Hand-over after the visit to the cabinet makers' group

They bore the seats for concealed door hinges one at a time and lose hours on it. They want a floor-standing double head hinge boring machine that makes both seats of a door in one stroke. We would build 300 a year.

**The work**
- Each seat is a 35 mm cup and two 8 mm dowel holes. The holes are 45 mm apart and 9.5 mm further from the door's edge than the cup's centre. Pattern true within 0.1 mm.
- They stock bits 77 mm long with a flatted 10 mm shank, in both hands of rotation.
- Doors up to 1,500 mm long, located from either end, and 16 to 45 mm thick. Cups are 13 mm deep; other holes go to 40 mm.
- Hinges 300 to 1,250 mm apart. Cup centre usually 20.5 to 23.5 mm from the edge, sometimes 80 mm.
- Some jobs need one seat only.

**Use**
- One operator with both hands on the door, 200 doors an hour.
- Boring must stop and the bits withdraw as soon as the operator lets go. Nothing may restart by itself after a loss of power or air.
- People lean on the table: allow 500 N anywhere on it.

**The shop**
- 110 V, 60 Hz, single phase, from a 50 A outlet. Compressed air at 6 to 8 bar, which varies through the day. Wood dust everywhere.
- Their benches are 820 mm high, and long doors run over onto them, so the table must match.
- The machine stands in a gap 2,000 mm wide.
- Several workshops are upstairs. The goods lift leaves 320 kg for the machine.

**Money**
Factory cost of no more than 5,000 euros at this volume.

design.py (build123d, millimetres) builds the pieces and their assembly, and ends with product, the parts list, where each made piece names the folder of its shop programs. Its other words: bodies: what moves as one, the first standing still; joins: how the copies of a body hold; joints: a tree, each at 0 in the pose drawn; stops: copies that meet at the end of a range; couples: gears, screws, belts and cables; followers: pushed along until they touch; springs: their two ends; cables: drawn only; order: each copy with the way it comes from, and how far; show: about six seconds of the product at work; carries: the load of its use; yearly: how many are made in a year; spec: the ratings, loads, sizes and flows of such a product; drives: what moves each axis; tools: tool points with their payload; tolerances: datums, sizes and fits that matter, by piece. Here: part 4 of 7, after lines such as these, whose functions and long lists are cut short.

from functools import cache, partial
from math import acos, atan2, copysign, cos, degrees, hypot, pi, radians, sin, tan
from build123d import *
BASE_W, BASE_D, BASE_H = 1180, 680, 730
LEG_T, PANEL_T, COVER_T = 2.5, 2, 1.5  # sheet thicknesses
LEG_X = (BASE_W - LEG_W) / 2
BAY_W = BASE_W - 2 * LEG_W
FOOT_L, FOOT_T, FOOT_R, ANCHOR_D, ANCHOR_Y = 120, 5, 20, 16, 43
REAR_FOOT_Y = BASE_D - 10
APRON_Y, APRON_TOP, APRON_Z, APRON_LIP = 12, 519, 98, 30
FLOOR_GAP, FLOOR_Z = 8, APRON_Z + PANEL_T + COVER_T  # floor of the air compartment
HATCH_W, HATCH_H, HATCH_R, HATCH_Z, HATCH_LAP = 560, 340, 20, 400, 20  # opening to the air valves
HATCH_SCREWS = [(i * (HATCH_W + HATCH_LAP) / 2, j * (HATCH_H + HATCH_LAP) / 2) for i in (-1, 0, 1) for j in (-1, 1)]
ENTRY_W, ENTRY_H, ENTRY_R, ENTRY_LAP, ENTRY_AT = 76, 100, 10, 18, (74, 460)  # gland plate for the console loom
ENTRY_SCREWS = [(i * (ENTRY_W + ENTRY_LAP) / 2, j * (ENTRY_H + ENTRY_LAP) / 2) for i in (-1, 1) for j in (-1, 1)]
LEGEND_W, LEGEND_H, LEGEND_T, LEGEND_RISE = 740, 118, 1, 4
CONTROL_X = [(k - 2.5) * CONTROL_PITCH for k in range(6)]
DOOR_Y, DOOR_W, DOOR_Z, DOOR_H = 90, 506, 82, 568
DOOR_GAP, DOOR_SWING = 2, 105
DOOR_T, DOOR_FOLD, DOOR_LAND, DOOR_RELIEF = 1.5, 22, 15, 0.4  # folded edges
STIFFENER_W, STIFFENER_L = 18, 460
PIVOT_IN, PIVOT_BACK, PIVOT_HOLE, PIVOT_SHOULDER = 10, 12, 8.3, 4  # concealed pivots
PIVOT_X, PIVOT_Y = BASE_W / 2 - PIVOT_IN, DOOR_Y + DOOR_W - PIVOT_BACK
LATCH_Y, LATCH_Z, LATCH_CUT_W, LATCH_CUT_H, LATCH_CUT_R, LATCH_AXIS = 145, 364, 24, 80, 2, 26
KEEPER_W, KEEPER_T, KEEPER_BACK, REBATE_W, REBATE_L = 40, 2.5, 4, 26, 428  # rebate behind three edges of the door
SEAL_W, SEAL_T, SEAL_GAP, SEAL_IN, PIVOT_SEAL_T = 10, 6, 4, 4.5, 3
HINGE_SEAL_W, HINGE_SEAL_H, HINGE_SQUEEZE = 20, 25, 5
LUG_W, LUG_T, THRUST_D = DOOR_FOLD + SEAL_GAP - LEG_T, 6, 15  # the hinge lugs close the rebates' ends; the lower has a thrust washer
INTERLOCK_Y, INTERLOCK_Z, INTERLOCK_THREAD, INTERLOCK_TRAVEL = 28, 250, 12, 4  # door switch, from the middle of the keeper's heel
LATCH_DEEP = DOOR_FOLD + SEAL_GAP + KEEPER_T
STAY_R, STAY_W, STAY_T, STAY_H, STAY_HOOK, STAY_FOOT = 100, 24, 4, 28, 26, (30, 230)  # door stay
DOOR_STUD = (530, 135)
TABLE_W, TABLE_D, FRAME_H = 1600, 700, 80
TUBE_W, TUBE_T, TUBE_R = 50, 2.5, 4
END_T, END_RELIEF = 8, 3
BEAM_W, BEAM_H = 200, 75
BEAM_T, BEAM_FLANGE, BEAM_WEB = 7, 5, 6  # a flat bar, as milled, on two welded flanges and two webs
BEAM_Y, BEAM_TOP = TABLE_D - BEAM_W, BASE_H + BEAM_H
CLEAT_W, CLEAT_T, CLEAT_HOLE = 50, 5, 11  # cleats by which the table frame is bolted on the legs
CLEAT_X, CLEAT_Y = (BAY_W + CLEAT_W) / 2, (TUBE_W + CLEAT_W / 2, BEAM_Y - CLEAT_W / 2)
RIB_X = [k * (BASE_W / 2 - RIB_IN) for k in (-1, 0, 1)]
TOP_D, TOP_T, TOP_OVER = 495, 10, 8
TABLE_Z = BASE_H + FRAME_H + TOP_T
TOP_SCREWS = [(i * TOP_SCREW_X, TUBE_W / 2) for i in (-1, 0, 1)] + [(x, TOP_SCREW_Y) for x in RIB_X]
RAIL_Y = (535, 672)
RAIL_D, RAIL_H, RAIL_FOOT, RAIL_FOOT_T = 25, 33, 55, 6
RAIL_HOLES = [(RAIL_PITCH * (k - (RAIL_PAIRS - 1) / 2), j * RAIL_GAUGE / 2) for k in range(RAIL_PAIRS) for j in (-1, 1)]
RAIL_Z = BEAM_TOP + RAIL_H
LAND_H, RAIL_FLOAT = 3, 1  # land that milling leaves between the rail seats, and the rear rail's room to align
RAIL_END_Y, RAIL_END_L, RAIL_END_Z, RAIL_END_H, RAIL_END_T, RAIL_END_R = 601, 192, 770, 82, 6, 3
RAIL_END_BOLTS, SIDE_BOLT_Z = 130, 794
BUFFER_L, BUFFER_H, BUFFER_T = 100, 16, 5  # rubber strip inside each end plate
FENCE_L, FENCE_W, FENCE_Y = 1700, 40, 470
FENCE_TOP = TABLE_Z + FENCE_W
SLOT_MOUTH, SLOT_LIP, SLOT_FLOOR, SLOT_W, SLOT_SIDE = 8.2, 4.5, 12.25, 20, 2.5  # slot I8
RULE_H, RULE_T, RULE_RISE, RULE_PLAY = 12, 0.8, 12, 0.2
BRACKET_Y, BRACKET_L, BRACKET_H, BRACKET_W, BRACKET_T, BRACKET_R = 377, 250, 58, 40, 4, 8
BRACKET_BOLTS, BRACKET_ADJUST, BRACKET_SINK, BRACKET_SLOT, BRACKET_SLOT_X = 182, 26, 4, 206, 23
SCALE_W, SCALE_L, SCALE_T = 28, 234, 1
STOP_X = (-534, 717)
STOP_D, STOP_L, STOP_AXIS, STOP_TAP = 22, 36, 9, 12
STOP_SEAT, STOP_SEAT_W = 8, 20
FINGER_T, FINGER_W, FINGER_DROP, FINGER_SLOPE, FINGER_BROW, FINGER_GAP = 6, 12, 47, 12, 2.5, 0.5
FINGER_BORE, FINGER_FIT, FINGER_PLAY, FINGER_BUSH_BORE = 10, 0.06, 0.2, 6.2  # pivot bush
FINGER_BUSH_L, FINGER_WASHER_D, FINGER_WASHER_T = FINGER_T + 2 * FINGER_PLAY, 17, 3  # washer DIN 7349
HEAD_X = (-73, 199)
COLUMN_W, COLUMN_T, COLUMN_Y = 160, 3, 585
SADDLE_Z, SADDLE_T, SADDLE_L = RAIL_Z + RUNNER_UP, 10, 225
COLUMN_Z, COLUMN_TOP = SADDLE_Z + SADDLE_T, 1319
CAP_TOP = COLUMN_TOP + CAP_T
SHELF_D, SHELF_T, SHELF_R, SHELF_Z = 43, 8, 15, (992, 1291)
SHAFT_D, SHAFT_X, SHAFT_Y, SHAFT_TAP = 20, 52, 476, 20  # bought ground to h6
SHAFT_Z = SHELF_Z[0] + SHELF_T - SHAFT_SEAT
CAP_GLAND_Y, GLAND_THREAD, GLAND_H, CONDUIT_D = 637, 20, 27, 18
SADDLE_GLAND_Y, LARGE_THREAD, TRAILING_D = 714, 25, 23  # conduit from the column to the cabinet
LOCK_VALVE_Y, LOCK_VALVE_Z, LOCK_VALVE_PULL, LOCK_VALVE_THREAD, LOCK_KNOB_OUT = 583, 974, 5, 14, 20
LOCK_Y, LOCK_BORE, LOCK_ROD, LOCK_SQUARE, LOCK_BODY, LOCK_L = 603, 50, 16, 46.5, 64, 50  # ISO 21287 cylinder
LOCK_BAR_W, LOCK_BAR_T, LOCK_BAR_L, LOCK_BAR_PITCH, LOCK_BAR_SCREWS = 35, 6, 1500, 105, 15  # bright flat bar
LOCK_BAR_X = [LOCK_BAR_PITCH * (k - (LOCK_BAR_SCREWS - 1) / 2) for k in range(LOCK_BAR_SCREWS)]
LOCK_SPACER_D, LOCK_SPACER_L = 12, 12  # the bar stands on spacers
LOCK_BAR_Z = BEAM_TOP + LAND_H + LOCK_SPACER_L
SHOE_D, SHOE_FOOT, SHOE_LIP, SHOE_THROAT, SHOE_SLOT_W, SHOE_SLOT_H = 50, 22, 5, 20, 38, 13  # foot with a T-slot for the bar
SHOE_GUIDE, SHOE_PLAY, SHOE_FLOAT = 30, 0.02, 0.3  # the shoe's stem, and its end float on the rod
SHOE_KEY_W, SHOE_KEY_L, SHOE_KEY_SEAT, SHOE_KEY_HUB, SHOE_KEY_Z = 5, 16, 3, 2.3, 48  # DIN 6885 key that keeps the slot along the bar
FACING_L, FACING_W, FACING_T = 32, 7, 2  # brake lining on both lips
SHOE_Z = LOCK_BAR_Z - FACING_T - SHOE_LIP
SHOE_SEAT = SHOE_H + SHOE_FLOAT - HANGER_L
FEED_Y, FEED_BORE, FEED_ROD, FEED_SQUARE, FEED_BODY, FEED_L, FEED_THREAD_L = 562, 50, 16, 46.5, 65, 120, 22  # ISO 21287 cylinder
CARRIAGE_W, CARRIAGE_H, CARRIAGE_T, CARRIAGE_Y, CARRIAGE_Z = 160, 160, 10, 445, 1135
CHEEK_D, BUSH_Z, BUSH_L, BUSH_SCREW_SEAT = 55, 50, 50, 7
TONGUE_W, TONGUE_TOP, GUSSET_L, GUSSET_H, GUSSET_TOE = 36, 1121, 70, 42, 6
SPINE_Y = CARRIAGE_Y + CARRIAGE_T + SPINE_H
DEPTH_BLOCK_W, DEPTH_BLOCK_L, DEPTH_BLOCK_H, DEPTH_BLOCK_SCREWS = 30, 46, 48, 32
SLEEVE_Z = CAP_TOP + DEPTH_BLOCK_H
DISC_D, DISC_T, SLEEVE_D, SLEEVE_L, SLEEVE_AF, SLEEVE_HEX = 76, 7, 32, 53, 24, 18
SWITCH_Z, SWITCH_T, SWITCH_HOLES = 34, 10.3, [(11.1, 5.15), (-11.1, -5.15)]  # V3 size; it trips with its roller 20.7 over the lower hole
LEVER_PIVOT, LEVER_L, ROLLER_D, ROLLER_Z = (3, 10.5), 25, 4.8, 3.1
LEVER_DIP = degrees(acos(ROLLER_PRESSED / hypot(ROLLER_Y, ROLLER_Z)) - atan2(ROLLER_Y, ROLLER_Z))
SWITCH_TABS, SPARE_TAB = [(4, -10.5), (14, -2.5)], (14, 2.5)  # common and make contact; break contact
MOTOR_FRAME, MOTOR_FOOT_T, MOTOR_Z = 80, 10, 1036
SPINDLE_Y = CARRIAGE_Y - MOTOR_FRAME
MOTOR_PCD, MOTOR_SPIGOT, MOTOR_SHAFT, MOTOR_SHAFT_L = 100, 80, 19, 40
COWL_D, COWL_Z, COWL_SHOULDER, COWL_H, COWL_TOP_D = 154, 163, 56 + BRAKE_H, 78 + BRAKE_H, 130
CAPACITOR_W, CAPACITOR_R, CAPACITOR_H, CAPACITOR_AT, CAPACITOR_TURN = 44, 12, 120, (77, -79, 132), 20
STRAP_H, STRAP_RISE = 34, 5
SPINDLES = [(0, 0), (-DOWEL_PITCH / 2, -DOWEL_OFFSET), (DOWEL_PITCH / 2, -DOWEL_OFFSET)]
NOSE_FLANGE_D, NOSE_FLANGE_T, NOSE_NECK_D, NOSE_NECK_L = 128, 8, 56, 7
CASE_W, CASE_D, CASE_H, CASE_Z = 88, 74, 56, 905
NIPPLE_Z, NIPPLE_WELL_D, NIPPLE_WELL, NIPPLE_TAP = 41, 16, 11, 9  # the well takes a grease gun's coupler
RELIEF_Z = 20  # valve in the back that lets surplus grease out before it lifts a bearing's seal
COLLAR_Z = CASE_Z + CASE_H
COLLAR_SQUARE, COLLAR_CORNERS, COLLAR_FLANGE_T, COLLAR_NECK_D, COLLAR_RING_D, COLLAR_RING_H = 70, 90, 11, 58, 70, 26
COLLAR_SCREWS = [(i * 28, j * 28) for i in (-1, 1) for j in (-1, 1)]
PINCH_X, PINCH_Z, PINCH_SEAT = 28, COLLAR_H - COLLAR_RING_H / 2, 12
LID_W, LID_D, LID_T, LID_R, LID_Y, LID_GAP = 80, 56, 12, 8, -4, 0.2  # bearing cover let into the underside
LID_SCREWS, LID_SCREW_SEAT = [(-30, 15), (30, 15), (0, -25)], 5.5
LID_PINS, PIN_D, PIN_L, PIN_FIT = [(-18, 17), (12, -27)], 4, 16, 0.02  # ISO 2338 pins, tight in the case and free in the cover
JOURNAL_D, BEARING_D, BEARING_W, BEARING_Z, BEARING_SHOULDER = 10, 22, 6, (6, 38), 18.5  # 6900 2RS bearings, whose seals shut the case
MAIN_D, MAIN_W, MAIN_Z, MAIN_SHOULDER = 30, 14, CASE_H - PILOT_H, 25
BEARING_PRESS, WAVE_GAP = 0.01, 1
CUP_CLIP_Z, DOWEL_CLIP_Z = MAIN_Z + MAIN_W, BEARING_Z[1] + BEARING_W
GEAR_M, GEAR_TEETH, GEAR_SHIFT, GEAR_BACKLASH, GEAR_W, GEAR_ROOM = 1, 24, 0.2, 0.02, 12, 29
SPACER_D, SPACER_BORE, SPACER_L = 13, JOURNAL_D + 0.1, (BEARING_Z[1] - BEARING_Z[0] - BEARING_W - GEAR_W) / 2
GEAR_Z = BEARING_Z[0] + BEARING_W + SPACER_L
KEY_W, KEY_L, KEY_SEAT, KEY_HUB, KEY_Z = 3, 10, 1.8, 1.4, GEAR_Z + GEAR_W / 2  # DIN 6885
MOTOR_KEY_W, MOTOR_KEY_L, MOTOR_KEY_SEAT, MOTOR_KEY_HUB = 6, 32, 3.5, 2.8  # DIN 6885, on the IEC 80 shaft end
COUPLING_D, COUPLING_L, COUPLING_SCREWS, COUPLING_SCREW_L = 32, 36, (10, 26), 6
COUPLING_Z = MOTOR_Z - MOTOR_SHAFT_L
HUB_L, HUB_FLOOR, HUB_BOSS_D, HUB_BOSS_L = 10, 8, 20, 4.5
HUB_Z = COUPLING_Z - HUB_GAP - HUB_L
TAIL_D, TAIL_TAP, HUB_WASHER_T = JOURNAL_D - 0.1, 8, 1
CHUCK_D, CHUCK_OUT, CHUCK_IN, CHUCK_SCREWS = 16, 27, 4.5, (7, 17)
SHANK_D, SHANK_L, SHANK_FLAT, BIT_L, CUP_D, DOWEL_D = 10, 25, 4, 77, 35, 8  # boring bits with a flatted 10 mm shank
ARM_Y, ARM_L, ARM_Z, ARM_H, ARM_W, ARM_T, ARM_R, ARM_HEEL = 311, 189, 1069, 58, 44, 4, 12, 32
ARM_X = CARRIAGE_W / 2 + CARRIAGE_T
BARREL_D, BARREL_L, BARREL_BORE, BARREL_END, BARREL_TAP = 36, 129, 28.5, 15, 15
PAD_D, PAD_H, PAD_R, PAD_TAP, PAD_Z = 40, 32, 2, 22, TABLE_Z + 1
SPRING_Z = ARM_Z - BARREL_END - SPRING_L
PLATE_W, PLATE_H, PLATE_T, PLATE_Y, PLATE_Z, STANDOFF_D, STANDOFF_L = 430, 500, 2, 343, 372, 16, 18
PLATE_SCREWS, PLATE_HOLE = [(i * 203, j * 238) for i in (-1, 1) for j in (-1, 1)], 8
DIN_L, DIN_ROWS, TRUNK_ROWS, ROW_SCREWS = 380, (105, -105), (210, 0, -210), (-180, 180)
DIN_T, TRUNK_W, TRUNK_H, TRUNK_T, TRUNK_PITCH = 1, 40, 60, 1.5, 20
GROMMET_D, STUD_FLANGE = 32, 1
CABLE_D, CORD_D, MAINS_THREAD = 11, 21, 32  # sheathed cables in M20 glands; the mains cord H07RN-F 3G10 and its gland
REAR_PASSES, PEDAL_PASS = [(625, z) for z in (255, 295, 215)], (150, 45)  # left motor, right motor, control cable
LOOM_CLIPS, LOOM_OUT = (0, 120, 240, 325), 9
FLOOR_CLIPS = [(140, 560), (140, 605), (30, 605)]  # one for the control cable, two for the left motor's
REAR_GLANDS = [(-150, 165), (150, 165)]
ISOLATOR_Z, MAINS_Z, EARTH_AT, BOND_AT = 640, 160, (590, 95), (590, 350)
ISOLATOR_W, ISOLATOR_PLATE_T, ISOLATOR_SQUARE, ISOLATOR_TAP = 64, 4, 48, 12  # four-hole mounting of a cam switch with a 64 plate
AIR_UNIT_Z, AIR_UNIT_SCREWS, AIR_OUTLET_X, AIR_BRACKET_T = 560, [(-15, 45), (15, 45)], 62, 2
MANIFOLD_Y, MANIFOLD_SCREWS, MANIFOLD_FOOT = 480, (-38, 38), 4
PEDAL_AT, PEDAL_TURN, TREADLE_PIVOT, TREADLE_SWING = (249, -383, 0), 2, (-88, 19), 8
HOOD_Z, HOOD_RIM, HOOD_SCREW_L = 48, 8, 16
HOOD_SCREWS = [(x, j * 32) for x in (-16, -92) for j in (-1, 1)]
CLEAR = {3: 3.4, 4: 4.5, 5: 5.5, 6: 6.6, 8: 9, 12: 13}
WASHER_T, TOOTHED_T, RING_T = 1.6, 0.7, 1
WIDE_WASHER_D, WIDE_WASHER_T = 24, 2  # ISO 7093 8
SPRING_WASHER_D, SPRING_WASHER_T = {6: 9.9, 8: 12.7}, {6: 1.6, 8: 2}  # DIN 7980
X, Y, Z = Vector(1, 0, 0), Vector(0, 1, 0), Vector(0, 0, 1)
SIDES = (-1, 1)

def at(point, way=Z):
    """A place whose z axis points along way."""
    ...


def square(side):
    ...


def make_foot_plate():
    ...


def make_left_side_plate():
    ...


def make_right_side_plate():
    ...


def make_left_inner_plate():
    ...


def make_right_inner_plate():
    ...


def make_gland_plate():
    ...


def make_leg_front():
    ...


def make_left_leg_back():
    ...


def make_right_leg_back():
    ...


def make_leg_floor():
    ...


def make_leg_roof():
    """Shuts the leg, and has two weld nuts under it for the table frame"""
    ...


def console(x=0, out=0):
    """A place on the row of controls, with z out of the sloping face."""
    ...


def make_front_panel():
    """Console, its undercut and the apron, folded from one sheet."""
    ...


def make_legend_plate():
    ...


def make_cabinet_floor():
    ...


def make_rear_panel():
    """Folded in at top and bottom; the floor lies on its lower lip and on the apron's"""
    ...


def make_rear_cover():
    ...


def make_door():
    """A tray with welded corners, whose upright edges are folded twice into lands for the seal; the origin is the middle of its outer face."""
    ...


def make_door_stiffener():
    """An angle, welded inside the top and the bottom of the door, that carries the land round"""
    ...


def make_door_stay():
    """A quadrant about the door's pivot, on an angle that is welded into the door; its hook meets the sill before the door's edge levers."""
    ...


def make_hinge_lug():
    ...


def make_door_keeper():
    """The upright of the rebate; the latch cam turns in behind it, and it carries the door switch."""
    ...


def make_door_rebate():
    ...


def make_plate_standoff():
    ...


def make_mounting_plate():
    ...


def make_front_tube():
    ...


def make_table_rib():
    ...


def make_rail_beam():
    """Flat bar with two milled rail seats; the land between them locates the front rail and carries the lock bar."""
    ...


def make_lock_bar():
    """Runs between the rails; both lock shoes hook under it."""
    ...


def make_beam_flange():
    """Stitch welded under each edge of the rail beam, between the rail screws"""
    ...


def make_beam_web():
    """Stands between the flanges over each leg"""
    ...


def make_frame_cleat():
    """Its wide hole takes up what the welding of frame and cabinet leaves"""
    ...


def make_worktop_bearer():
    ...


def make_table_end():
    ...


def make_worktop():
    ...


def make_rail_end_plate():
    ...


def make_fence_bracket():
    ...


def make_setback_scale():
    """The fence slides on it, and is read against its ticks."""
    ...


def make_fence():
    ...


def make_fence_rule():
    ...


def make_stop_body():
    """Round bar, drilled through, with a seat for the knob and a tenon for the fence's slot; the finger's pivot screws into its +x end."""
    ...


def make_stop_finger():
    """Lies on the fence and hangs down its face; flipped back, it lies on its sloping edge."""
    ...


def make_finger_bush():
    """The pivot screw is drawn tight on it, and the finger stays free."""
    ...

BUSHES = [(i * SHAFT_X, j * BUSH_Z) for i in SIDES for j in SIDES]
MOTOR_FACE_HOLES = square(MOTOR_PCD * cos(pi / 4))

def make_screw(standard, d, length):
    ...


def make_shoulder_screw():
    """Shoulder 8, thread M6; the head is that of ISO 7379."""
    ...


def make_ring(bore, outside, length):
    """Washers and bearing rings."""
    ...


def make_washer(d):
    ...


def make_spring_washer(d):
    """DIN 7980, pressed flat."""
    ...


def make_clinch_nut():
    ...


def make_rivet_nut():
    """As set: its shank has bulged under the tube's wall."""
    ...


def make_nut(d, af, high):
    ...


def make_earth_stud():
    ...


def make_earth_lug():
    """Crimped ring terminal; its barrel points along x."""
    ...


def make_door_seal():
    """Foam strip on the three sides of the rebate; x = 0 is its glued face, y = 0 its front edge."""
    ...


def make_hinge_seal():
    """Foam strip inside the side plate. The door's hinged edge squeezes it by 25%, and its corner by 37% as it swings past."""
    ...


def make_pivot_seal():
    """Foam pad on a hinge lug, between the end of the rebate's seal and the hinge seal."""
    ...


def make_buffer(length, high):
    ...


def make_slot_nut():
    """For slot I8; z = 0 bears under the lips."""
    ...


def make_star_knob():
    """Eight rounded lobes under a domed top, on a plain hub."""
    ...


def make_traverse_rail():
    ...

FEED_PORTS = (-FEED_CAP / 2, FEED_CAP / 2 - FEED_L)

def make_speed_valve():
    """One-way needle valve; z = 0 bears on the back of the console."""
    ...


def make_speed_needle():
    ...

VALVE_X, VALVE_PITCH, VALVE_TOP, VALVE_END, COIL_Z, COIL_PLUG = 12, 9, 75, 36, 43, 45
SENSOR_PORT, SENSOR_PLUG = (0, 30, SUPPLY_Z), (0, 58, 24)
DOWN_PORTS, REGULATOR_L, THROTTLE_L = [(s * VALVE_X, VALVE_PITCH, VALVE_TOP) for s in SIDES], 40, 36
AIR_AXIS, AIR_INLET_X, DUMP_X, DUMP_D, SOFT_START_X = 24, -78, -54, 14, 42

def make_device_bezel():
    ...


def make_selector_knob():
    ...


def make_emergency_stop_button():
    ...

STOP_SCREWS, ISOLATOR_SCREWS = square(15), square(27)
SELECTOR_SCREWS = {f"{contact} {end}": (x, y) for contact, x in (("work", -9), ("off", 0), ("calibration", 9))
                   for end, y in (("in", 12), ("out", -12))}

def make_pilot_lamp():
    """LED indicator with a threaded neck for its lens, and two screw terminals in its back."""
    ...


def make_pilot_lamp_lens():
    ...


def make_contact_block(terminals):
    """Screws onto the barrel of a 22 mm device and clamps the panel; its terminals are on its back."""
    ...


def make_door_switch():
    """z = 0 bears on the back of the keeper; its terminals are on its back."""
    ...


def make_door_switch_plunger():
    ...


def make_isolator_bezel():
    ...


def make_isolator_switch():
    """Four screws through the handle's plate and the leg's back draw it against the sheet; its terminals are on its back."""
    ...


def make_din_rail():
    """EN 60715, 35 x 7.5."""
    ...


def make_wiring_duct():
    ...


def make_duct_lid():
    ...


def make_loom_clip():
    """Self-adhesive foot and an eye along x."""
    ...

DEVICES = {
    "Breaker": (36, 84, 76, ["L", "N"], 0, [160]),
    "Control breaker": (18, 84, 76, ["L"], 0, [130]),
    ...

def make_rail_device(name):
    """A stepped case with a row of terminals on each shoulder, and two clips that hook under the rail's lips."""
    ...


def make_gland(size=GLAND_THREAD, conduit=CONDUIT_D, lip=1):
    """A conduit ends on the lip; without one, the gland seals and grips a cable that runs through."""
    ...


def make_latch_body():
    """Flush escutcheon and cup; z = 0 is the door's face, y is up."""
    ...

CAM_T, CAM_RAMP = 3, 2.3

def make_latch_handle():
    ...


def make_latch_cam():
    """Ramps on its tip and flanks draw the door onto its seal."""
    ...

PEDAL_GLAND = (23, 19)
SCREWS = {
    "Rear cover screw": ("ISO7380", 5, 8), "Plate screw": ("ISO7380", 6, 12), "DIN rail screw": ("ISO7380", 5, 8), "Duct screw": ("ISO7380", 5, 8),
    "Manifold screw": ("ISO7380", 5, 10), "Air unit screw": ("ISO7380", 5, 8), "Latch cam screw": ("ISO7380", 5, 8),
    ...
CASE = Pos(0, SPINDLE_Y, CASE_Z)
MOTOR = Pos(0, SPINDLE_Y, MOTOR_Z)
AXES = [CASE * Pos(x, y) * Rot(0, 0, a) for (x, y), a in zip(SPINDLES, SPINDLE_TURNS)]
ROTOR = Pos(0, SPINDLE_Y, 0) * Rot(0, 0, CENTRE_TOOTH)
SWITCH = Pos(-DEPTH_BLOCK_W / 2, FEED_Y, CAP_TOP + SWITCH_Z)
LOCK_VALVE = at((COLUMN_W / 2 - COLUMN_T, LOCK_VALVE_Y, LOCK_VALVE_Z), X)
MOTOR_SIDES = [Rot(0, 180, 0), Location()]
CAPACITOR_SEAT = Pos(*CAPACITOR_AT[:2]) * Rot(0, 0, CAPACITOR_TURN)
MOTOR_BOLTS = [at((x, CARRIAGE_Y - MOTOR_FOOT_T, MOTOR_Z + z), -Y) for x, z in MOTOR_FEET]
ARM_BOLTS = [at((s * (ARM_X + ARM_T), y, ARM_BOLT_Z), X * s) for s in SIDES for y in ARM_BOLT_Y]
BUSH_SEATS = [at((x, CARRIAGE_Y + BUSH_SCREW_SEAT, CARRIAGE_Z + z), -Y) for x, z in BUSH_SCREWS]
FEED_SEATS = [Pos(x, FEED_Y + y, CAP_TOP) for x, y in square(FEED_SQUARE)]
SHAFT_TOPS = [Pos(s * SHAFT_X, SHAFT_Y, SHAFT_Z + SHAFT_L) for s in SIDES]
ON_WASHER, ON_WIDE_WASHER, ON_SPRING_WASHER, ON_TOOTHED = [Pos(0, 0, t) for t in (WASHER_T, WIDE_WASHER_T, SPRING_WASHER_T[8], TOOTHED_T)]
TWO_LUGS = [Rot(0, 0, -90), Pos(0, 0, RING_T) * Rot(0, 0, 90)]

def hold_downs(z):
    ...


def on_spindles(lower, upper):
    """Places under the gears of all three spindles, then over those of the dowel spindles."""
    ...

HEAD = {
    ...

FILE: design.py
    "Shoe key": [Pos(0, LOCK_Y - SHOE_GUIDE / 2 + SHOE_KEY_SEAT, SHOE_Z + SHOE_KEY_Z) * Rot(0, 0, -90)],
    "Shoe screw": [at((0, LOCK_Y, SHOE_Z + SHOE_SEAT), -Z)],
    "Shoe facing": [Pos(0, LOCK_Y + s * (LOCK_BAR_W - FACING_W) / 2, SHOE_Z + SHOE_LIP) for s in SIDES],
    "Lock cylinder screw": [at((x, LOCK_Y + y, SADDLE_Z), -Z) for x, y in square(LOCK_SQUARE)],
    "Lock valve": [LOCK_VALVE],
    "Lock valve spool": [LOCK_VALVE],
    "Lock valve nut": [LOCK_VALVE * Pos(0, 0, COLUMN_T)],
    "Lock knob": [LOCK_VALVE * Pos(0, 0, LOCK_KNOB_OUT)],
    "Guide shaft": [Pos(s * SHAFT_X, SHAFT_Y, SHAFT_Z) for s in SIDES],
    "Shaft washer": SHAFT_TOPS,
    "Shaft screw": [at((s * SHAFT_X, SHAFT_Y, SHELF_Z[0]), -Z) for s in SIDES] + [b * ON_WIDE_WASHER for b in SHAFT_TOPS],
    "Feed cylinder": [Pos(0, FEED_Y, COLUMN_TOP)],
    "Twin elbow": [Pos(0, FEED_Y + FEED_BODY / 2, COLUMN_TOP + FEED_PORTS[0])],
    "Pilot check valve": [Pos(0, FEED_Y + FEED_BODY / 2, COLUMN_TOP + FEED_PORTS[1])],
    "Feed rod": [Pos(0, FEED_Y, TONGUE_TOP)],
    "Feed cylinder washer": FEED_SEATS,
    "Feed cylinder lock washer": [b * ON_WASHER for b in FEED_SEATS],
    "Feed cylinder screw": [b * ON_WASHER * ON_SPRING_WASHER for b in FEED_SEATS],
    "Rod nut": [at((0, FEED_Y, TONGUE_TOP - CARRIAGE_T), -Z)],
    "Depth block": [Pos(0, FEED_Y, CAP_TOP)],
    "Depth block screw": [at((0, FEED_Y + s * DEPTH_BLOCK_SCREWS / 2, COLUMN_TOP), -Z) for s in SIDES],
    "Depth sleeve": [Pos(0, FEED_Y, SLEEVE_Z)],
    "Depth locknut": [Pos(0, FEED_Y, SLEEVE_Z + SLEEVE_L + SLEEVE_HEX) * Rot(0, 0, 30)],
    "Depth switch": [SWITCH],
    "Depth switch lever": [SWITCH * Pos(-SWITCH_T / 2, *LEVER_PIVOT) * Rot(LEVER_DIP, 0, 0)],
    "Switch receptacle": [SWITCH * Pos(-SWITCH_T / 2, y, z) for y, z in SWITCH_TABS],
    "Depth switch screw": [SWITCH * at((-SWITCH_T, y, z), -X) for y, z in SWITCH_HOLES],
    "Carriage plate": [Pos(0, CARRIAGE_Y, CARRIAGE_Z)],
    "Carriage cheek": [Pos(s * (CARRIAGE_W + CARRIAGE_T) / 2, CARRIAGE_Y, CARRIAGE_Z) for s in SIDES],
    "Carriage tongue": [Pos(0, FEED_Y, TONGUE_TOP)],
    "Carriage gusset": [Pos(0, SPINE_Y, TONGUE_TOP)],
    "Bush block": [Pos(x, SHAFT_Y, CARRIAGE_Z + z) for x, z in BUSHES],
    "Shaft wiper": [at((x, SHAFT_Y, CARRIAGE_Z + z + s * BUSH_L / 2), Z * -s) for x, z in BUSHES for s in SIDES],
    "Bush block lock washer": BUSH_SEATS,
    "Bush block screw": [b * ON_TOOTHED for b in BUSH_SEATS],
    "Left hold down bracket": [Pos(-ARM_X, ARM_Y, ARM_Z)],
    "Right hold down bracket": [Pos(ARM_X, ARM_Y, ARM_Z)],
    "Hold down bracket washer": ARM_BOLTS,
    "Hold down bracket lock washer": [b * ON_WASHER for b in ARM_BOLTS],
    "Hold down bracket bolt": [b * ON_WASHER * ON_SPRING_WASHER for b in ARM_BOLTS],
    "Hold down tube": hold_downs(ARM_Z - BARREL_L),
    "Hold down bush": hold_downs(ARM_Z - BARREL_L),
    "Hold down rod": hold_downs(PAD_Z + PAD_H),
    "Hold down pad": hold_downs(PAD_Z),
    "Hold down spring": hold_downs(SPRING_Z),
    "Hold down lock washer": hold_downs(ARM_Z + ARM_T),
    "Hold down screw": hold_downs(ARM_Z + ARM_T + SPRING_WASHER_T[8]),
    "Motor": [MOTOR],
    "Motor shaft": [ROTOR * Pos(0, 0, MOTOR_Z)],
    "Motor key": [ROTOR * Pos(MOTOR_SHAFT / 2 - MOTOR_KEY_SEAT, 0, MOTOR_Z - MOTOR_SHAFT_L / 2)],
    "Motor cowl": [MOTOR * Pos(0, 0, COWL_Z)],
    "Motor capacitor": [MOTOR * Pos(0, 0, CAPACITOR_AT[2]) * side * CAPACITOR_SEAT for side in MOTOR_SIDES],
    "Capacitor strap": [MOTOR * Pos(0, 0, CAPACITOR_AT[2] + STRAP_RISE) * side for side in MOTOR_SIDES],
    "Motor washer": MOTOR_BOLTS,
    "Motor bolt": [b * ON_WASHER for b in MOTOR_BOLTS],
    "Motor nose": [MOTOR],
    "Nose screw": [MOTOR * at((x, y, -NOSE_FLANGE_T), -Z) for x, y in MOTOR_FACE_HOLES],
    "Drive coupling": [ROTOR * Pos(0, 0, COUPLING_Z)],
    "Coupling set screw": [ROTOR * at((0, MOTOR_SHAFT / 2 + COUPLING_SCREW_L, COUPLING_Z + z), Y) for z in COUPLING_SCREWS],
    "Coupling spider": [ROTOR * Pos(0, 0, HUB_Z + HUB_L)],
    "Spindle hub": [ROTOR * Pos(0, 0, HUB_Z)],
    "Hub washer": [ROTOR * Pos(0, 0, HUB_Z + HUB_FLOOR)],
    "Hub screw": [ROTOR * Pos(0, 0, HUB_Z + HUB_FLOOR + HUB_WASHER_T)],
    "Head collar": [Pos(0, SPINDLE_Y, COLLAR_Z)],
    "Pinch screw": [at((PINCH_X, SPINDLE_Y - PINCH_SEAT, COLLAR_Z + PINCH_Z), -Y)],
    "Collar screw": [Pos(x, SPINDLE_Y + y, COLLAR_Z + COLLAR_FLANGE_T) for x, y in COLLAR_SCREWS],
    "Gear case": [CASE],
    "Gear case cover": [CASE],
    "Gear cover screw": [CASE * at((x, y, LID_SCREW_SEAT), -Z) for x, y in LID_SCREWS],
    "Cover pin": [CASE * Pos(x, y, LID_T - PIN_L / 2) for x, y in LID_PINS],
    "Wave washer": [CASE * Pos(x, y, BEARING_Z[0] - WAVE_GAP) for x, y in SPINDLES],
    "Grease nipple": [CASE * at((0, NIPPLE_WELL - CASE_D / 2, NIPPLE_Z), -Y)],
    "Grease relief": [CASE * at((0, CASE_D / 2, RELIEF_Z), Y)],
    "Cup spindle": AXES[:1],
    "Dowel spindle": AXES[1:],
    "Spindle gear": [a * Pos(0, 0, GEAR_Z) for a in AXES],
    "Gear key": [a * Pos(JOURNAL_D / 2 - KEY_SEAT, 0, KEY_Z) for a in AXES],
    "Spindle spacer": on_spindles(GEAR_Z - SPACER_L, GEAR_Z + GEAR_W),
    "Bearing inner ring": on_spindles(*BEARING_Z),
    "Bearing outer ring": on_spindles(*BEARING_Z),
    "Thrust spacer": [AXES[0] * Pos(0, 0, GEAR_Z + GEAR_W)],
    "Thrust bearing inner ring": [AXES[0] * Pos(0, 0, MAIN_Z)],
    "Thrust bearing outer ring": [AXES[0] * Pos(0, 0, MAIN_Z)],
    "Spindle circlip": [a * Pos(0, 0, z) for a, z in zip(AXES, (CUP_CLIP_Z, DOWEL_CLIP_Z, DOWEL_CLIP_Z))],
    "Chuck set screw": [a * at((CHUCK_D / 2, 0, z - CHUCK_OUT), X) for a in AXES for z in CHUCK_SCREWS],
    "Cup bit": [a * Pos(0, 0, -CHUCK_OUT) for a in AXES[:1]],
    "Dowel bit": [a * Pos(0, 0, -CHUCK_OUT) for a in AXES[1:]],
    "Bit length screw": [a * Pos(0, 0, SHANK_L - CHUCK_OUT) for a in AXES],
}

PLATE = at((BAY_W / 2 + LEG_T + STANDOFF_L + PLATE_T, PLATE_Y, PLATE_Z), X)
LATCH = at((BASE_W / 2, LATCH_Y, LATCH_Z), X)
LATCH_CAM = LATCH * Pos(0, LATCH_AXIS, -LATCH_DEEP)
ISOLATOR = at((LEG_X, BASE_D, ISOLATOR_Z), Y)
EARTH_STUDS = [at((BAY_W / 2 + LEG_T, *EARTH_AT), X), at((BASE_W / 2 - DOOR_T, *DOOR_STUD), -X), at((BAY_W / 2, *BOND_AT), -X)]
EARTH, DOOR_EARTH, BAY_EARTH = [stud * Pos(0, 0, STUD_FLANGE) * ON_TOOTHED for stud in EARTH_STUDS]
JAMB_X, DOOR_MIDDLE = BASE_W / 2 - LEG_T, DOOR_Z + DOOR_H / 2
INTERLOCK = at((BASE_W / 2 - LATCH_DEEP, DOOR_Y - KEEPER_BACK + INTERLOCK_Y, DOOR_MIDDLE + INTERLOCK_Z), X)
ENTRY = Pos(BAY_W / 2 - LEG_T, *ENTRY_AT)
AIR_UNIT = Pos(-LEG_X, BASE_D, AIR_UNIT_Z)
MANIFOLD = Pos(0, MANIFOLD_Y, FLOOR_Z)
PEDAL = Pos(*PEDAL_AT) * Rot(0, 0, PEDAL_TURN)
PLUG = at((LEG_X - 300, BASE_D + 150, 28), -X)
PANEL_GLANDS = [at((x, BASE_D, z), Y) for x, z in REAR_GLANDS]
LEG_GLAND, MAINS_GLAND = at((BAY_W / 2, *PEDAL_PASS), -X), at((LEG_X, BASE_D, MAINS_Z), Y)
CABLE_GLANDS = [*[at((BAY_W / 2, y, z), -X) for y, z in REAR_PASSES], ENTRY * at((0, 0, 0), -X)]
CLEATS = [Pos(s * CLEAT_X, y, BASE_H) for s in SIDES for y in CLEAT_Y]
TABLE_ENDS = [Pos(-TABLE_W / 2, 0, 0) * Rot(0, 0, 180), Pos(TABLE_W / 2, 0, 0)]
BRACKETS = [Pos(0, BRACKET_Y, TABLE_Z - SCALE_T) * end for end in TABLE_ENDS]
BRACKET_SCREWS = [at((s * (TABLE_W / 2 + BRACKET_T), BRACKET_Y + j * BRACKET_BOLTS / 2, SIDE_BOLT_Z), X * s) for s in SIDES for j in SIDES]
END_BOLTS = [at((s * (TABLE_W / 2 + RAIL_END_T), RAIL_END_Y + j * RAIL_END_BOLTS / 2, SIDE_BOLT_Z), X * s) for s in SIDES for j in SIDES]
FENCE_SCREW_X = TABLE_W / 2 + BRACKET_SLOT_X
FENCE_SCREWS = [at((s * FENCE_SCREW_X, FENCE_Y, TABLE_Z - SCALE_T - BRACKET_T), -Z) for s in SIDES]
FINGER_AXES = [at((x + s * STOP_L / 2, FENCE_Y, FENCE_TOP + STOP_AXIS), X * s) for s, x in zip(SIDES, STOP_X)]
DOOR_ENDS = [at((PIVOT_X, PIVOT_Y, DOOR_Z - DOOR_GAP), Z), at((PIVOT_X, PIVOT_Y, DOOR_Z + DOOR_H + DOOR_GAP), -Z)]
SADDLE_SIDES = [Location(), Pos(0, 0, SADDLE_Z + COLUMN_Z) * Rot(0, 180, 0)]  # the right saddle is turned over, so that the horns face each other
NEEDLES, SELECTORS, EMERGENCY_X, LAMP_X = CONTROL_X[:2], CONTROL_X[2:4], *CONTROL_X[4:]

PLACES = {
    "Foot plate": [Pos(s * LEG_X, y, 0) * Rot(0, 0, a) for s in SIDES for y, a in ((0, 0), (REAR_FOOT_Y, 180))],
    "Left side plate": [Pos(-BASE_W / 2, 0, 0)],
    "Left inner plate": [Pos(-BAY_W / 2 - LEG_T, 0, 0)],
    "Right inner plate": [Pos(BAY_W / 2, 0, 0)],
    "Right side plate": [Pos(BASE_W / 2 - LEG_T, 0, 0)],
    "Leg front": [Pos(s * LEG_X, 0, (BASE_H + FOOT_T) / 2) for s in SIDES],
    "Left leg back": [Pos(-LEG_X, BASE_D, 0)],
    "Right leg back": [Pos(LEG_X, BASE_D, 0)],
    "Leg floor": [Pos(s * LEG_X, BASE_D / 2, FOOT_T) for s in SIDES],
    "Leg roof": [Pos(s * LEG_X, BASE_D / 2, BASE_H - PANEL_T / 2) * Rot(0, a, 0) for s, a in zip(SIDES, (180, 0))],
    "Roof nut": [c * at((0, 0, -PANEL_T), -Z) for c in CLEATS],
    "Gland plate": [ENTRY],
    "Gland plate nut": [ENTRY * at((2 * LEG_T, y, z), X) for y, z in ENTRY_SCREWS],
    "Gland plate screw": [ENTRY * at((0, y, z), -X) for y, z in ENTRY_SCREWS],
    "Front panel": [Location()],
    "Legend plate": [console()],
    "Cabinet floor": [Pos(0, 0, FLOOR_Z)],
    "Rear panel": [Pos(0, BASE_D, 0)],
    "Rear panel nut": [at((x, BASE_D - PANEL_T, HATCH_Z + z), -Y) for x, z in HATCH_SCREWS],
    "Floor nut": [at((x, MANIFOLD_Y, FLOOR_Z - COVER_T), -Z) for x in MANIFOLD_SCREWS],
    "Air unit nut": [AIR_UNIT * at((x, -LEG_T, z), -Y) for x, z in AIR_UNIT_SCREWS],
    "Loom clip": [at((x, APRON_Y + PANEL_T, ENTRY_AT[1]), Y) for x in LOOM_CLIPS] + [Pos(x, y, FLOOR_Z) for x, y in FLOOR_CLIPS],
    "Rear cover": [Pos(0, BASE_D, HATCH_Z)],
    "Rear cover screw": [at((x, BASE_D + COVER_T, HATCH_Z + z), Y) for x, z in HATCH_SCREWS],
    "Door": [Pos(BASE_W / 2, DOOR_Y + DOOR_W / 2, DOOR_MIDDLE)],
    "Door stiffener": [Pos(BASE_W / 2 - DOOR_FOLD, DOOR_Y + DOOR_LAND + DOOR_RELIEF + STIFFENER_L / 2, DOOR_MIDDLE)
                       * Rot(a, 0, 0) * Pos(0, 0, DOOR_T - DOOR_H / 2) for a in (0, 180)],
    "Door stay": [Pos(PIVOT_X, PIVOT_Y, DOOR_Z + 2 * DOOR_T + STAY_H)],
    "Hinge lug": [Pos(end.position - Z * down) for end, down in zip(DOOR_ENDS, (LUG_T, 0))],
    "Pivot seal": [Pos(end.position - Z * down) for end, down in zip(DOOR_ENDS, (0, PIVOT_SEAL_T))],
    "Door washer": DOOR_ENDS[:1],
    "Door pivot screw": [end * Pos(0, 0, PIVOT_SHOULDER) for end in DOOR_ENDS],
    "Door keeper": [Pos(JAMB_X, DOOR_Y - KEEPER_BACK, DOOR_MIDDLE)],
    "Door rebate": [Pos(JAMB_X, DOOR_Y - KEEPER_BACK + KEEPER_W + REBATE_L / 2, DOOR_MIDDLE + s * (DOOR_H / 2 + KEEPER_BACK)) * Rot(-90 * s, 0, 0)
                    for s in SIDES],
    "Door seal": [Pos(BASE_W / 2 - DOOR_FOLD - SEAL_GAP, DOOR_Y + SEAL_IN, DOOR_MIDDLE)],
    "Door switch": [INTERLOCK],
    "Door switch plunger": [INTERLOCK],
    "Door switch nut": [INTERLOCK * Pos(0, 0, KEEPER_T)],
    "Hinge seal": [Pos(JAMB_X, DOOR_Y + DOOR_W - HINGE_SQUEEZE, DOOR_MIDDLE)],
    "Latch body": [LATCH],
    "Latch handle": [LATCH * Pos(0, LATCH_AXIS, 0)],
    "Latch cam": [LATCH_CAM],
    "Latch cam screw": [LATCH_CAM * at((0, 0, -CAM_T), -Z)],
    "Front tube": [Pos(0, TUBE_W / 2, BASE_H + FRAME_H / 2)],
    "Table rib": [Pos(x, TUBE_W, BASE_H + FRAME_H / 2) for x in RIB_X],
    "Rail beam": [Pos(0, BEAM_Y, BEAM_TOP)],
    "Beam flange": [Pos(0, BEAM_Y + (BEAM_W + s * (BEAM_W - BEAM_FLANGE)) / 2, BASE_H) for s in SIDES],
    "Frame cleat": CLEATS,
    "Frame washer": [c * Pos(0, 0, CLEAT_T) for c in CLEATS],
    "Frame bolt": [c * Pos(0, 0, CLEAT_T) * ON_WIDE_WASHER for c in CLEATS],
    "Beam web": [Pos(s * (BASE_W - BEAM_WEB) / 2, BEAM_Y + BEAM_W / 2, BASE_H) for s in SIDES],
    "Worktop bearer": [Pos(s * RIB_X[2] / 2, BEAM_Y, BASE_H + FRAME_H) for s in SIDES],
    "Table end": [Pos(s * (TABLE_W - END_T) / 2, 0, BASE_H) for s in SIDES],
    "Worktop": [Pos(0, 0, TABLE_Z)],
    "Worktop rivet nut": [Pos(x, y, TABLE_Z - TOP_T) for x, y in TOP_SCREWS],
    "Worktop screw": [Pos(x, y, TABLE_Z) for x, y in TOP_SCREWS],
    "Traverse rail": [Pos(0, y, RAIL_Z) for y in RAIL_Y],
    "Rail screw": [Pos(x, rail + y, BEAM_TOP + RAIL_FOOT_T) for rail in RAIL_Y for x, y in RAIL_HOLES],
    "Lock spacer": [Pos(x, LOCK_Y, BEAM_TOP + LAND_H) for x in LOCK_BAR_X],
    "Lock bar": [Pos(0, LOCK_Y, LOCK_BAR_Z)],
    "Lock bar screw": [Pos(x, LOCK_Y, LOCK_BAR_Z + LOCK_BAR_T) for x in LOCK_BAR_X],
    "Rail end plate": [Pos(0, RAIL_END_Y, RAIL_END_Z) * end for end in TABLE_ENDS],
    "Rail end washer": END_BOLTS,
    "Traverse buffer": [Pos(0, sum(RAIL_Y) / 2, RAIL_Z) * end for end in TABLE_ENDS],
    "Rail end bolt": [b * ON_WASHER for b in END_BOLTS],
    "Fence bracket": BRACKETS,
    "Fence bracket washer": BRACKET_SCREWS,
    "Fence bracket screw": [b * ON_WASHER for b in BRACKET_SCREWS],
    "Setback scale": [b * Pos(BRACKET_SLOT_X, 0, 0) * Rot(0, 0, 90) for b in BRACKETS],
    "Fence": [Pos(0, FENCE_Y, TABLE_Z + FENCE_W / 2)],
    "Fence rule": [at((0, FENCE_Y - FENCE_W / 2 + RULE_T, TABLE_Z + FENCE_W / 2 + RULE_RISE), -Y)],
    "Fence washer": FENCE_SCREWS,
    "Fence screw": [b * ON_WASHER for b in FENCE_SCREWS],
    "Slot nut": [at((s * FENCE_SCREW_X, FENCE_Y, TABLE_Z + SLOT_LIP), -Z) for s in SIDES] + [Pos(x, FENCE_Y, FENCE_TOP - SLOT_LIP) for x in STOP_X],
    "Stop body": [Pos(x, FENCE_Y, FENCE_TOP + STOP_AXIS) * Rot(0, 0, a) for x, a in zip(STOP_X, (180, 0))],
    "Stop finger": [Pos(x + s * (STOP_L / 2 + FINGER_PLAY + FINGER_T / 2), FENCE_Y, FENCE_TOP + STOP_AXIS) for s, x in zip(SIDES, STOP_X)],
    "Finger bush": FINGER_AXES,
    "Finger washer": [a * Pos(0, 0, FINGER_BUSH_L) for a in FINGER_AXES],
    "Finger lock washer": [a * Pos(0, 0, FINGER_BUSH_L + FINGER_WASHER_T) for a in FINGER_AXES],
    "Finger pivot screw": [a * Pos(0, 0, FINGER_BUSH_L + FINGER_WASHER_T + SPRING_WASHER_T[6]) for a in FINGER_AXES],
    "Knob washer": [Pos(x, FENCE_Y, FENCE_TOP + STOP_AXIS + STOP_SEAT) for x in STOP_X],
    "Star knob": [Pos(x, FENCE_Y, FENCE_TOP + STOP_AXIS + STOP_SEAT + WASHER_T) for x in STOP_X],
    "Speed valve": [console(x, -PANEL_T) * Rot(0, 0, 90) for x in NEEDLES],
    "Speed needle": [console(x, -PANEL_T) for x in NEEDLES],
    "Speed valve nut": [console(x, LEGEND_T) for x in NEEDLES],
    "Selector bezel": [console(x, LEGEND_T) for x in SELECTORS],
    "Selector knob": [console(x, LEGEND_T) for x in SELECTORS],
    "Emergency stop bezel": [console(EMERGENCY_X, LEGEND_T)],
    "Emergency stop button": [console(EMERGENCY_X, LEGEND_T)],
    "Selector contact block": [console(x, -PANEL_T) for x in SELECTORS],
    "Contact block": [console(EMERGENCY_X, -PANEL_T)],
    "Pilot lamp": [console(LAMP_X, LEGEND_T)],

    "Pilot lamp lens": [console(LAMP_X, LEGEND_T)],
    "Lamp nut": [console(LAMP_X, -PANEL_T) * at((0, 0, 0), -Z)],
    "Isolator bezel": [ISOLATOR],
    "Isolator knob": [ISOLATOR],
    "Isolator switch": [ISOLATOR * Pos(0, 0, -LEG_T)],
    "Isolator screw": [ISOLATOR * Pos(x, y, ISOLATOR_PLATE_T) for x, y in square(ISOLATOR_SQUARE)],
    "Plate standoff": [PLATE * Pos(x, y, -PLATE_T - STANDOFF_L) for x, y in PLATE_SCREWS],
    "Mounting plate": [PLATE],
    "Plate nut": [PLATE * at((x, y, -PLATE_T), -Z) for y in DIN_ROWS + TRUNK_ROWS for x in ROW_SCREWS],
    "Plate washer": [PLATE * Pos(x, y) for x, y in PLATE_SCREWS],
    "Plate screw": [PLATE * Pos(x, y) * ON_WASHER for x, y in PLATE_SCREWS],
    "DIN rail": [PLATE * Pos(0, y) for y in DIN_ROWS],
    "DIN rail screw": [PLATE * Pos(x, y, DIN_T) for y in DIN_ROWS for x in ROW_SCREWS],
    "Wiring duct": [PLATE * Pos(0, y) for y in TRUNK_ROWS],
    "Duct lid": [PLATE * Pos(0, y, TRUNK_H) for y in TRUNK_ROWS],
    "Duct screw": [PLATE * Pos(x, y, TRUNK_T) for y in TRUNK_ROWS for x in ROW_SCREWS],
    **{name: [PLATE * Pos(x, DIN_ROWS[row]) for x in along] for name, (*_, row, along) in DEVICES.items()},
    "Earth stud": EARTH_STUDS,
    "Earth lock washer": [stud * Pos(0, 0, STUD_FLANGE) for stud in EARTH_STUDS],
    "Earth lug": [*[EARTH * lug for lug in TWO_LUGS], DOOR_EARTH * TWO_LUGS[0], *[BAY_EARTH * lug for lug in TWO_LUGS]],
    "Earth nut": [EARTH * Pos(0, 0, 2 * RING_T), DOOR_EARTH * Pos(0, 0, RING_T), BAY_EARTH * Pos(0, 0, 2 * RING_T)],
    "Panel gland": PANEL_GLANDS,
    "Panel gland nut": [place * at((0, 0, -PANEL_T), -Z) for place in PANEL_GLANDS],
    "Leg gland": [LEG_GLAND],
    "Leg gland nut": [LEG_GLAND * at((0, 0, -LEG_T), -Z)],
    "Mains gland": [MAINS_GLAND],
    "Mains gland nut": [MAINS_GLAND * at((0, 0, -LEG_T), -Z)],
    "Cable gland": CABLE_GLANDS,
    "Cable gland nut": [place * at((0, 0, -LEG_T), -Z) for place in CABLE_GLANDS],
    "Grommet": [AIR_UNIT * at((AIR_OUTLET_X, 0, 0), -Y)],
    "Mains plug": [PLUG],
    "Valve manifold": [MANIFOLD],
    "Valve spool": [MANIFOLD * Pos(s * VALVE_X, 0, COIL_Z) for s in SIDES],
    "Valve coil": [MANIFOLD * Pos(s * VALVE_X, -VALVE_END, COIL_Z) for s in SIDES],
    "Feed regulator": [MANIFOLD * Pos(port) * Rot(90, 0, 0) for port in DOWN_PORTS],
    "Return throttle": [MANIFOLD * Pos(port) * Pos(0, 0, REGULATOR_L) * Rot(90, 0, 0) for port in DOWN_PORTS],
    "Pressure switch": [MANIFOLD * Pos(SENSOR_PORT)],
    "Manifold screw": [MANIFOLD * Pos(x, 0, MANIFOLD_FOOT) for x in MANIFOLD_SCREWS],
    "Air service unit": [AIR_UNIT],
    "Soft start valve": [AIR_UNIT],
    "Dump valve knob": [AIR_UNIT * Pos(DUMP_X, AIR_AXIS, 0)],
    "Air unit screw": [AIR_UNIT * at((x, AIR_BRACKET_T, z), Y) for x, z in AIR_UNIT_SCREWS],
    "Pedal base": [PEDAL],
    "Pedal hood": [PEDAL],
    "Pedal hood screw": [PEDAL * Pos(x, y, HOOD_Z + HOOD_RIM) for x, y in HOOD_SCREWS],
    "Pedal treadle": [PEDAL * Pos(TREADLE_PIVOT[0], 0, TREADLE_PIVOT[1])],
    "Pedal gland": [PEDAL * at((PEDAL_GLAND[0] - GLAND_H, 0, PEDAL_GLAND[1]), X)],
    **{name: [Pos(x, 0, 0) * place for x in HEAD_X for place in places] for name, places in HEAD.items()},
    **{name: [Pos(x, 0, 0) * side * HEAD[name][0] for x, side in zip(HEAD_X, SADDLE_SIDES)] for name in ("Column base", "Head buffer")},
}


def copies(name, piece):
    return [place * piece for place in PLACES[name]]


def screws(name):
    return copies(name, make_screw(*SCREWS[name]))


if __name__ == "__main__":
    assembly = Compound(children=[
        *copies("Foot plate", make_foot_plate()),  # Foot plate
        *copies("Left side plate", make_left_side_plate()),  # Left side plate
        *copies("Left inner plate", make_left_inner_plate()),  # Left inner plate
        *copies("Right inner plate", make_right_inner_plate()),  # Right inner plate
        *copies("Right side plate", make_right_side_plate()),  # Right side plate
        *copies("Leg front", make_leg_front()),  # Leg front
        *copies("Left leg back", make_left_leg_back()),  # Left leg back
        *copies("Right leg back", make_right_leg_back()),  # Right leg back
        *copies("Leg floor", make_leg_floor()),  # Leg floor
        *copies("Leg roof", make_leg_roof()),  # Leg roof
        *copies("Roof nut", make_nut(8, 14, 6.5)),  # Roof nut
        *copies("Gland plate", make_gland_plate()),  # Gland plate
        *copies("Gland plate nut", make_clinch_nut()),  # Gland plate nut
        *screws("Gland plate screw"),  # Gland plate screw
        *copies("Front panel", make_front_panel()),  # Front panel
        *copies("Legend plate", make_legend_plate()),  # Legend plate
        *copies("Cabinet floor", make_cabinet_floor()),  # Cabinet floor
        *copies("Rear panel", make_rear_panel()),  # Rear panel
        *copies("Rear panel nut", make_clinch_nut()),  # Rear panel nut
        *copies("Floor nut", make_clinch_nut()),  # Floor nut
        *copies("Air unit nut", make_clinch_nut()),  # Air unit nut
        *copies("Loom clip", make_loom_clip()),  # Loom clip
        *copies("Rear cover", make_rear_cover()),  # Rear cover
        *screws("Rear cover screw"),  # Rear cover screw
        *copies("Door", make_door()),  # Door
        *copies("Door stiffener", make_door_stiffener()),  # Door stiffener
        *copies("Door stay", make_door_stay()),  # Door stay
        *copies("Hinge lug", make_hinge_lug()),  # Hinge lug
        *copies("Door washer", make_ring(8.4, THRUST_D, DOOR_GAP)),  # Door washer
        *copies("Door pivot screw", make_shoulder_screw()),  # Door pivot screw
        *copies("Door keeper", make_door_keeper()),  # Door keeper
        *copies("Door rebate", make_door_rebate()),  # Door rebate
        *copies("Door seal", make_door_seal()),  # Door seal
        *copies("Hinge seal", make_hinge_seal()),  # Hinge seal
        *copies("Pivot seal", make_pivot_seal()),  # Pivot seal
        *copies("Door switch", make_door_switch()),  # Door switch
        *copies("Door switch plunger", make_door_switch_plunger()),  # Door switch plunger
        *copies("Door switch nut", make_nut(INTERLOCK_THREAD, 15, 4)),  # Door switch nut
        *copies("Latch body", make_latch_body()),  # Latch body
        *copies("Latch handle", make_latch_handle()),  # Latch handle
        *copies("Latch cam", make_latch_cam()),  # Latch cam
        *screws("Latch cam screw"),  # Latch cam screw
        *copies("Front tube", make_front_tube()),  # Front tube
        *copies("Table rib", make_table_rib()),  # Table rib
        *copies("Rail beam", make_rail_beam()),  # Rail beam
        *copies("Beam flange", make_beam_flange()),  # Beam flange
        *copies("Beam web", make_beam_web()),  # Beam web
        *copies("Worktop bearer", make_worktop_bearer()),  # Worktop bearer
        *copies("Table end", make_table_end()),  # Table end
        *copies("Frame cleat", make_frame_cleat()),  # Frame cleat
        *copies("Frame washer", make_ring(8.4, WIDE_WASHER_D, WIDE_WASHER_T)),  # Frame washer
        *screws("Frame bolt"),  # Frame bolt
        *copies("Worktop", make_worktop()),  # Worktop
        *copies("Worktop rivet nut", make_rivet_nut()),  # Worktop rivet nut
        *screws("Worktop screw"),  # Worktop screw
        *copies("Traverse rail", make_traverse_rail()),  # Traverse rail
        *screws("Rail screw"),  # Rail screw
        *copies("Lock spacer", make_ring(CLEAR[6], LOCK_SPACER_D, LOCK_SPACER_L)),  # Lock spacer
        *copies("Lock bar", make_lock_bar()),  # Lock bar
        *screws("Lock bar screw"),  # Lock bar screw
        *copies("Rail end plate", make_rail_end_plate()),  # Rail end plate
        *copies("Traverse buffer", make_buffer(BUFFER_L, BUFFER_H)),  # Traverse buffer
        *copies("Rail end washer", make_washer(8)),  # Rail end washer
        *screws("Rail end bolt"),  # Rail end bolt
        *copies("Fence bracket", make_fence_bracket()),  # Fence bracket
        *copies("Fence bracket washer", make_washer(6)),  # Fence bracket washer
        *screws("Fence bracket screw"),  # Fence bracket screw
        *copies("Setback scale", make_setback_scale()),  # Setback scale
        *copies("Fence", make_fence()),  # Fence
        *copies("Fence rule", make_fence_rule()),  # Fence rule
        *copies("Fence washer", make_washer(6)),  # Fence washer
        *screws("Fence screw"),  # Fence screw
        *copies("Slot nut", make_slot_nut()),  # Slot nut
        *copies("Stop body", make_stop_body()),  # Stop body
        *copies("Stop finger", make_stop_finger()),  # Stop finger
        *copies("Finger bush", make_finger_bush()),  # Finger bush
        *copies("Finger washer", make_ring(6.4, FINGER_WASHER_D, FINGER_WASHER_T)),  # Finger washer
        *copies("Finger lock washer", make_spring_washer(6)),  # Finger lock washer
        *screws("Finger pivot screw"),  # Finger pivot screw
        *copies("Knob washer", make_washer(6)),  # Knob washer
        *copies("Star knob", make_star_knob()),  # Star knob
        *copies("Speed valve", make_speed_valve()),  # Speed valve
        *copies("Speed needle", make_speed_needle()),  # Speed needle
        *copies("Speed valve nut", make_nut(12, 15, 4)),  # Speed valve nut
        *copies("Selector bezel", make_device_bezel()),  # Selector bezel
        *copies("Selector knob", make_selector_knob()),  # Selector knob
        *copies("Selector contact block", make_contact_block(SELECTOR_SCREWS.values())),  # Selector contact block
        *copies("Emergency stop bezel", make_device_bezel()),  # Emergency stop bezel
        *copies("Emergency stop button", make_emergency_stop_button()),  # Emergency stop button
        *copies("Contact block", make_contact_block(STOP_SCREWS)),  # Contact block
        *copies("Pilot lamp", make_pilot_lamp()),  # Pilot lamp
        *copies("Pilot lamp lens", make_pilot_lamp_lens()),  # Pilot lamp lens
        *copies("Lamp nut", make_nut(22, 28, 8)),  # Lamp nut
        *copies("Isolator bezel", make_isolator_bezel()),  # Isolator bezel
        *copies("Isolator knob", make_selector_knob()),  # Isolator knob
        *copies("Isolator switch", make_isolator_switch()),  # Isolator switch
        *screws("Isolator screw"),  # Isolator screw
        *copies("Plate standoff", make_plate_standoff()),  # Plate standoff
        *copies("Mounting plate", make_mounting_plate()),  # Mounting plate
        *copies("Plate nut", make_clinch_nut()),  # Plate nut
        *copies("Plate washer", make_washer(6)),  # Plate washer
        *screws("Plate screw"),  # Plate screw
        *copies("DIN rail", make_din_rail()),  # DIN rail
        *screws("DIN rail screw"),  # DIN rail screw
        *copies("Wiring duct", make_wiring_duct()),  # Wiring duct
        *copies("Duct lid", make_duct_lid()),  # Duct lid
        *screws("Duct screw"),  # Duct screw
        *copies("Breaker", make_rail_device("Breaker")),  # Breaker
        *copies("Control breaker", make_rail_device("Control breaker")),  # Control breaker
        *copies("Motor breaker", make_rail_device("Motor breaker")),  # Motor breaker
        *copies("Contactor", make_rail_device("Contactor")),  # Contactor
        *copies("Control supply", make_rail_device("Control supply")),  # Control supply
        *copies("Safety relay", make_rail_device("Safety relay")),  # Safety relay
        *copies("Return timer", make_rail_device("Return timer")),  # Return timer
        *copies("Overload relay", make_rail_device("Overload relay")),  # Overload relay
        *copies("Terminal strip", make_rail_device("Terminal strip")),  # Terminal strip
        *copies("Earth terminal", make_rail_device("Earth terminal")),  # Earth terminal
        *copies("Earth stud", make_earth_stud()),  # Earth stud
        *copies("Earth lock washer", make_ring(6.4, 11, TOOTHED_T)),  # Earth lock washer
        *copies("Earth lug", make_earth_lug()),  # Earth lug
        *copies("Earth nut", make_nut(6, 10, 5.2)),  # Earth nut
        *copies("Panel gland", make_gland(LARGE_THREAD, TRAILING_D)),  # Panel gland
        *copies("Panel gland nut", make_nut(LARGE_THREAD, 32, 6)),  # Panel gland nut
        *copies("Leg gland", make_gland()),  # Leg gland
        *copies("Leg gland nut", make_nut(GLAND_THREAD, 26, 6)),  # Leg gland nut
        *copies("Mains gland", make_gland(MAINS_THREAD, CORD_D, 0)),  # Mains gland
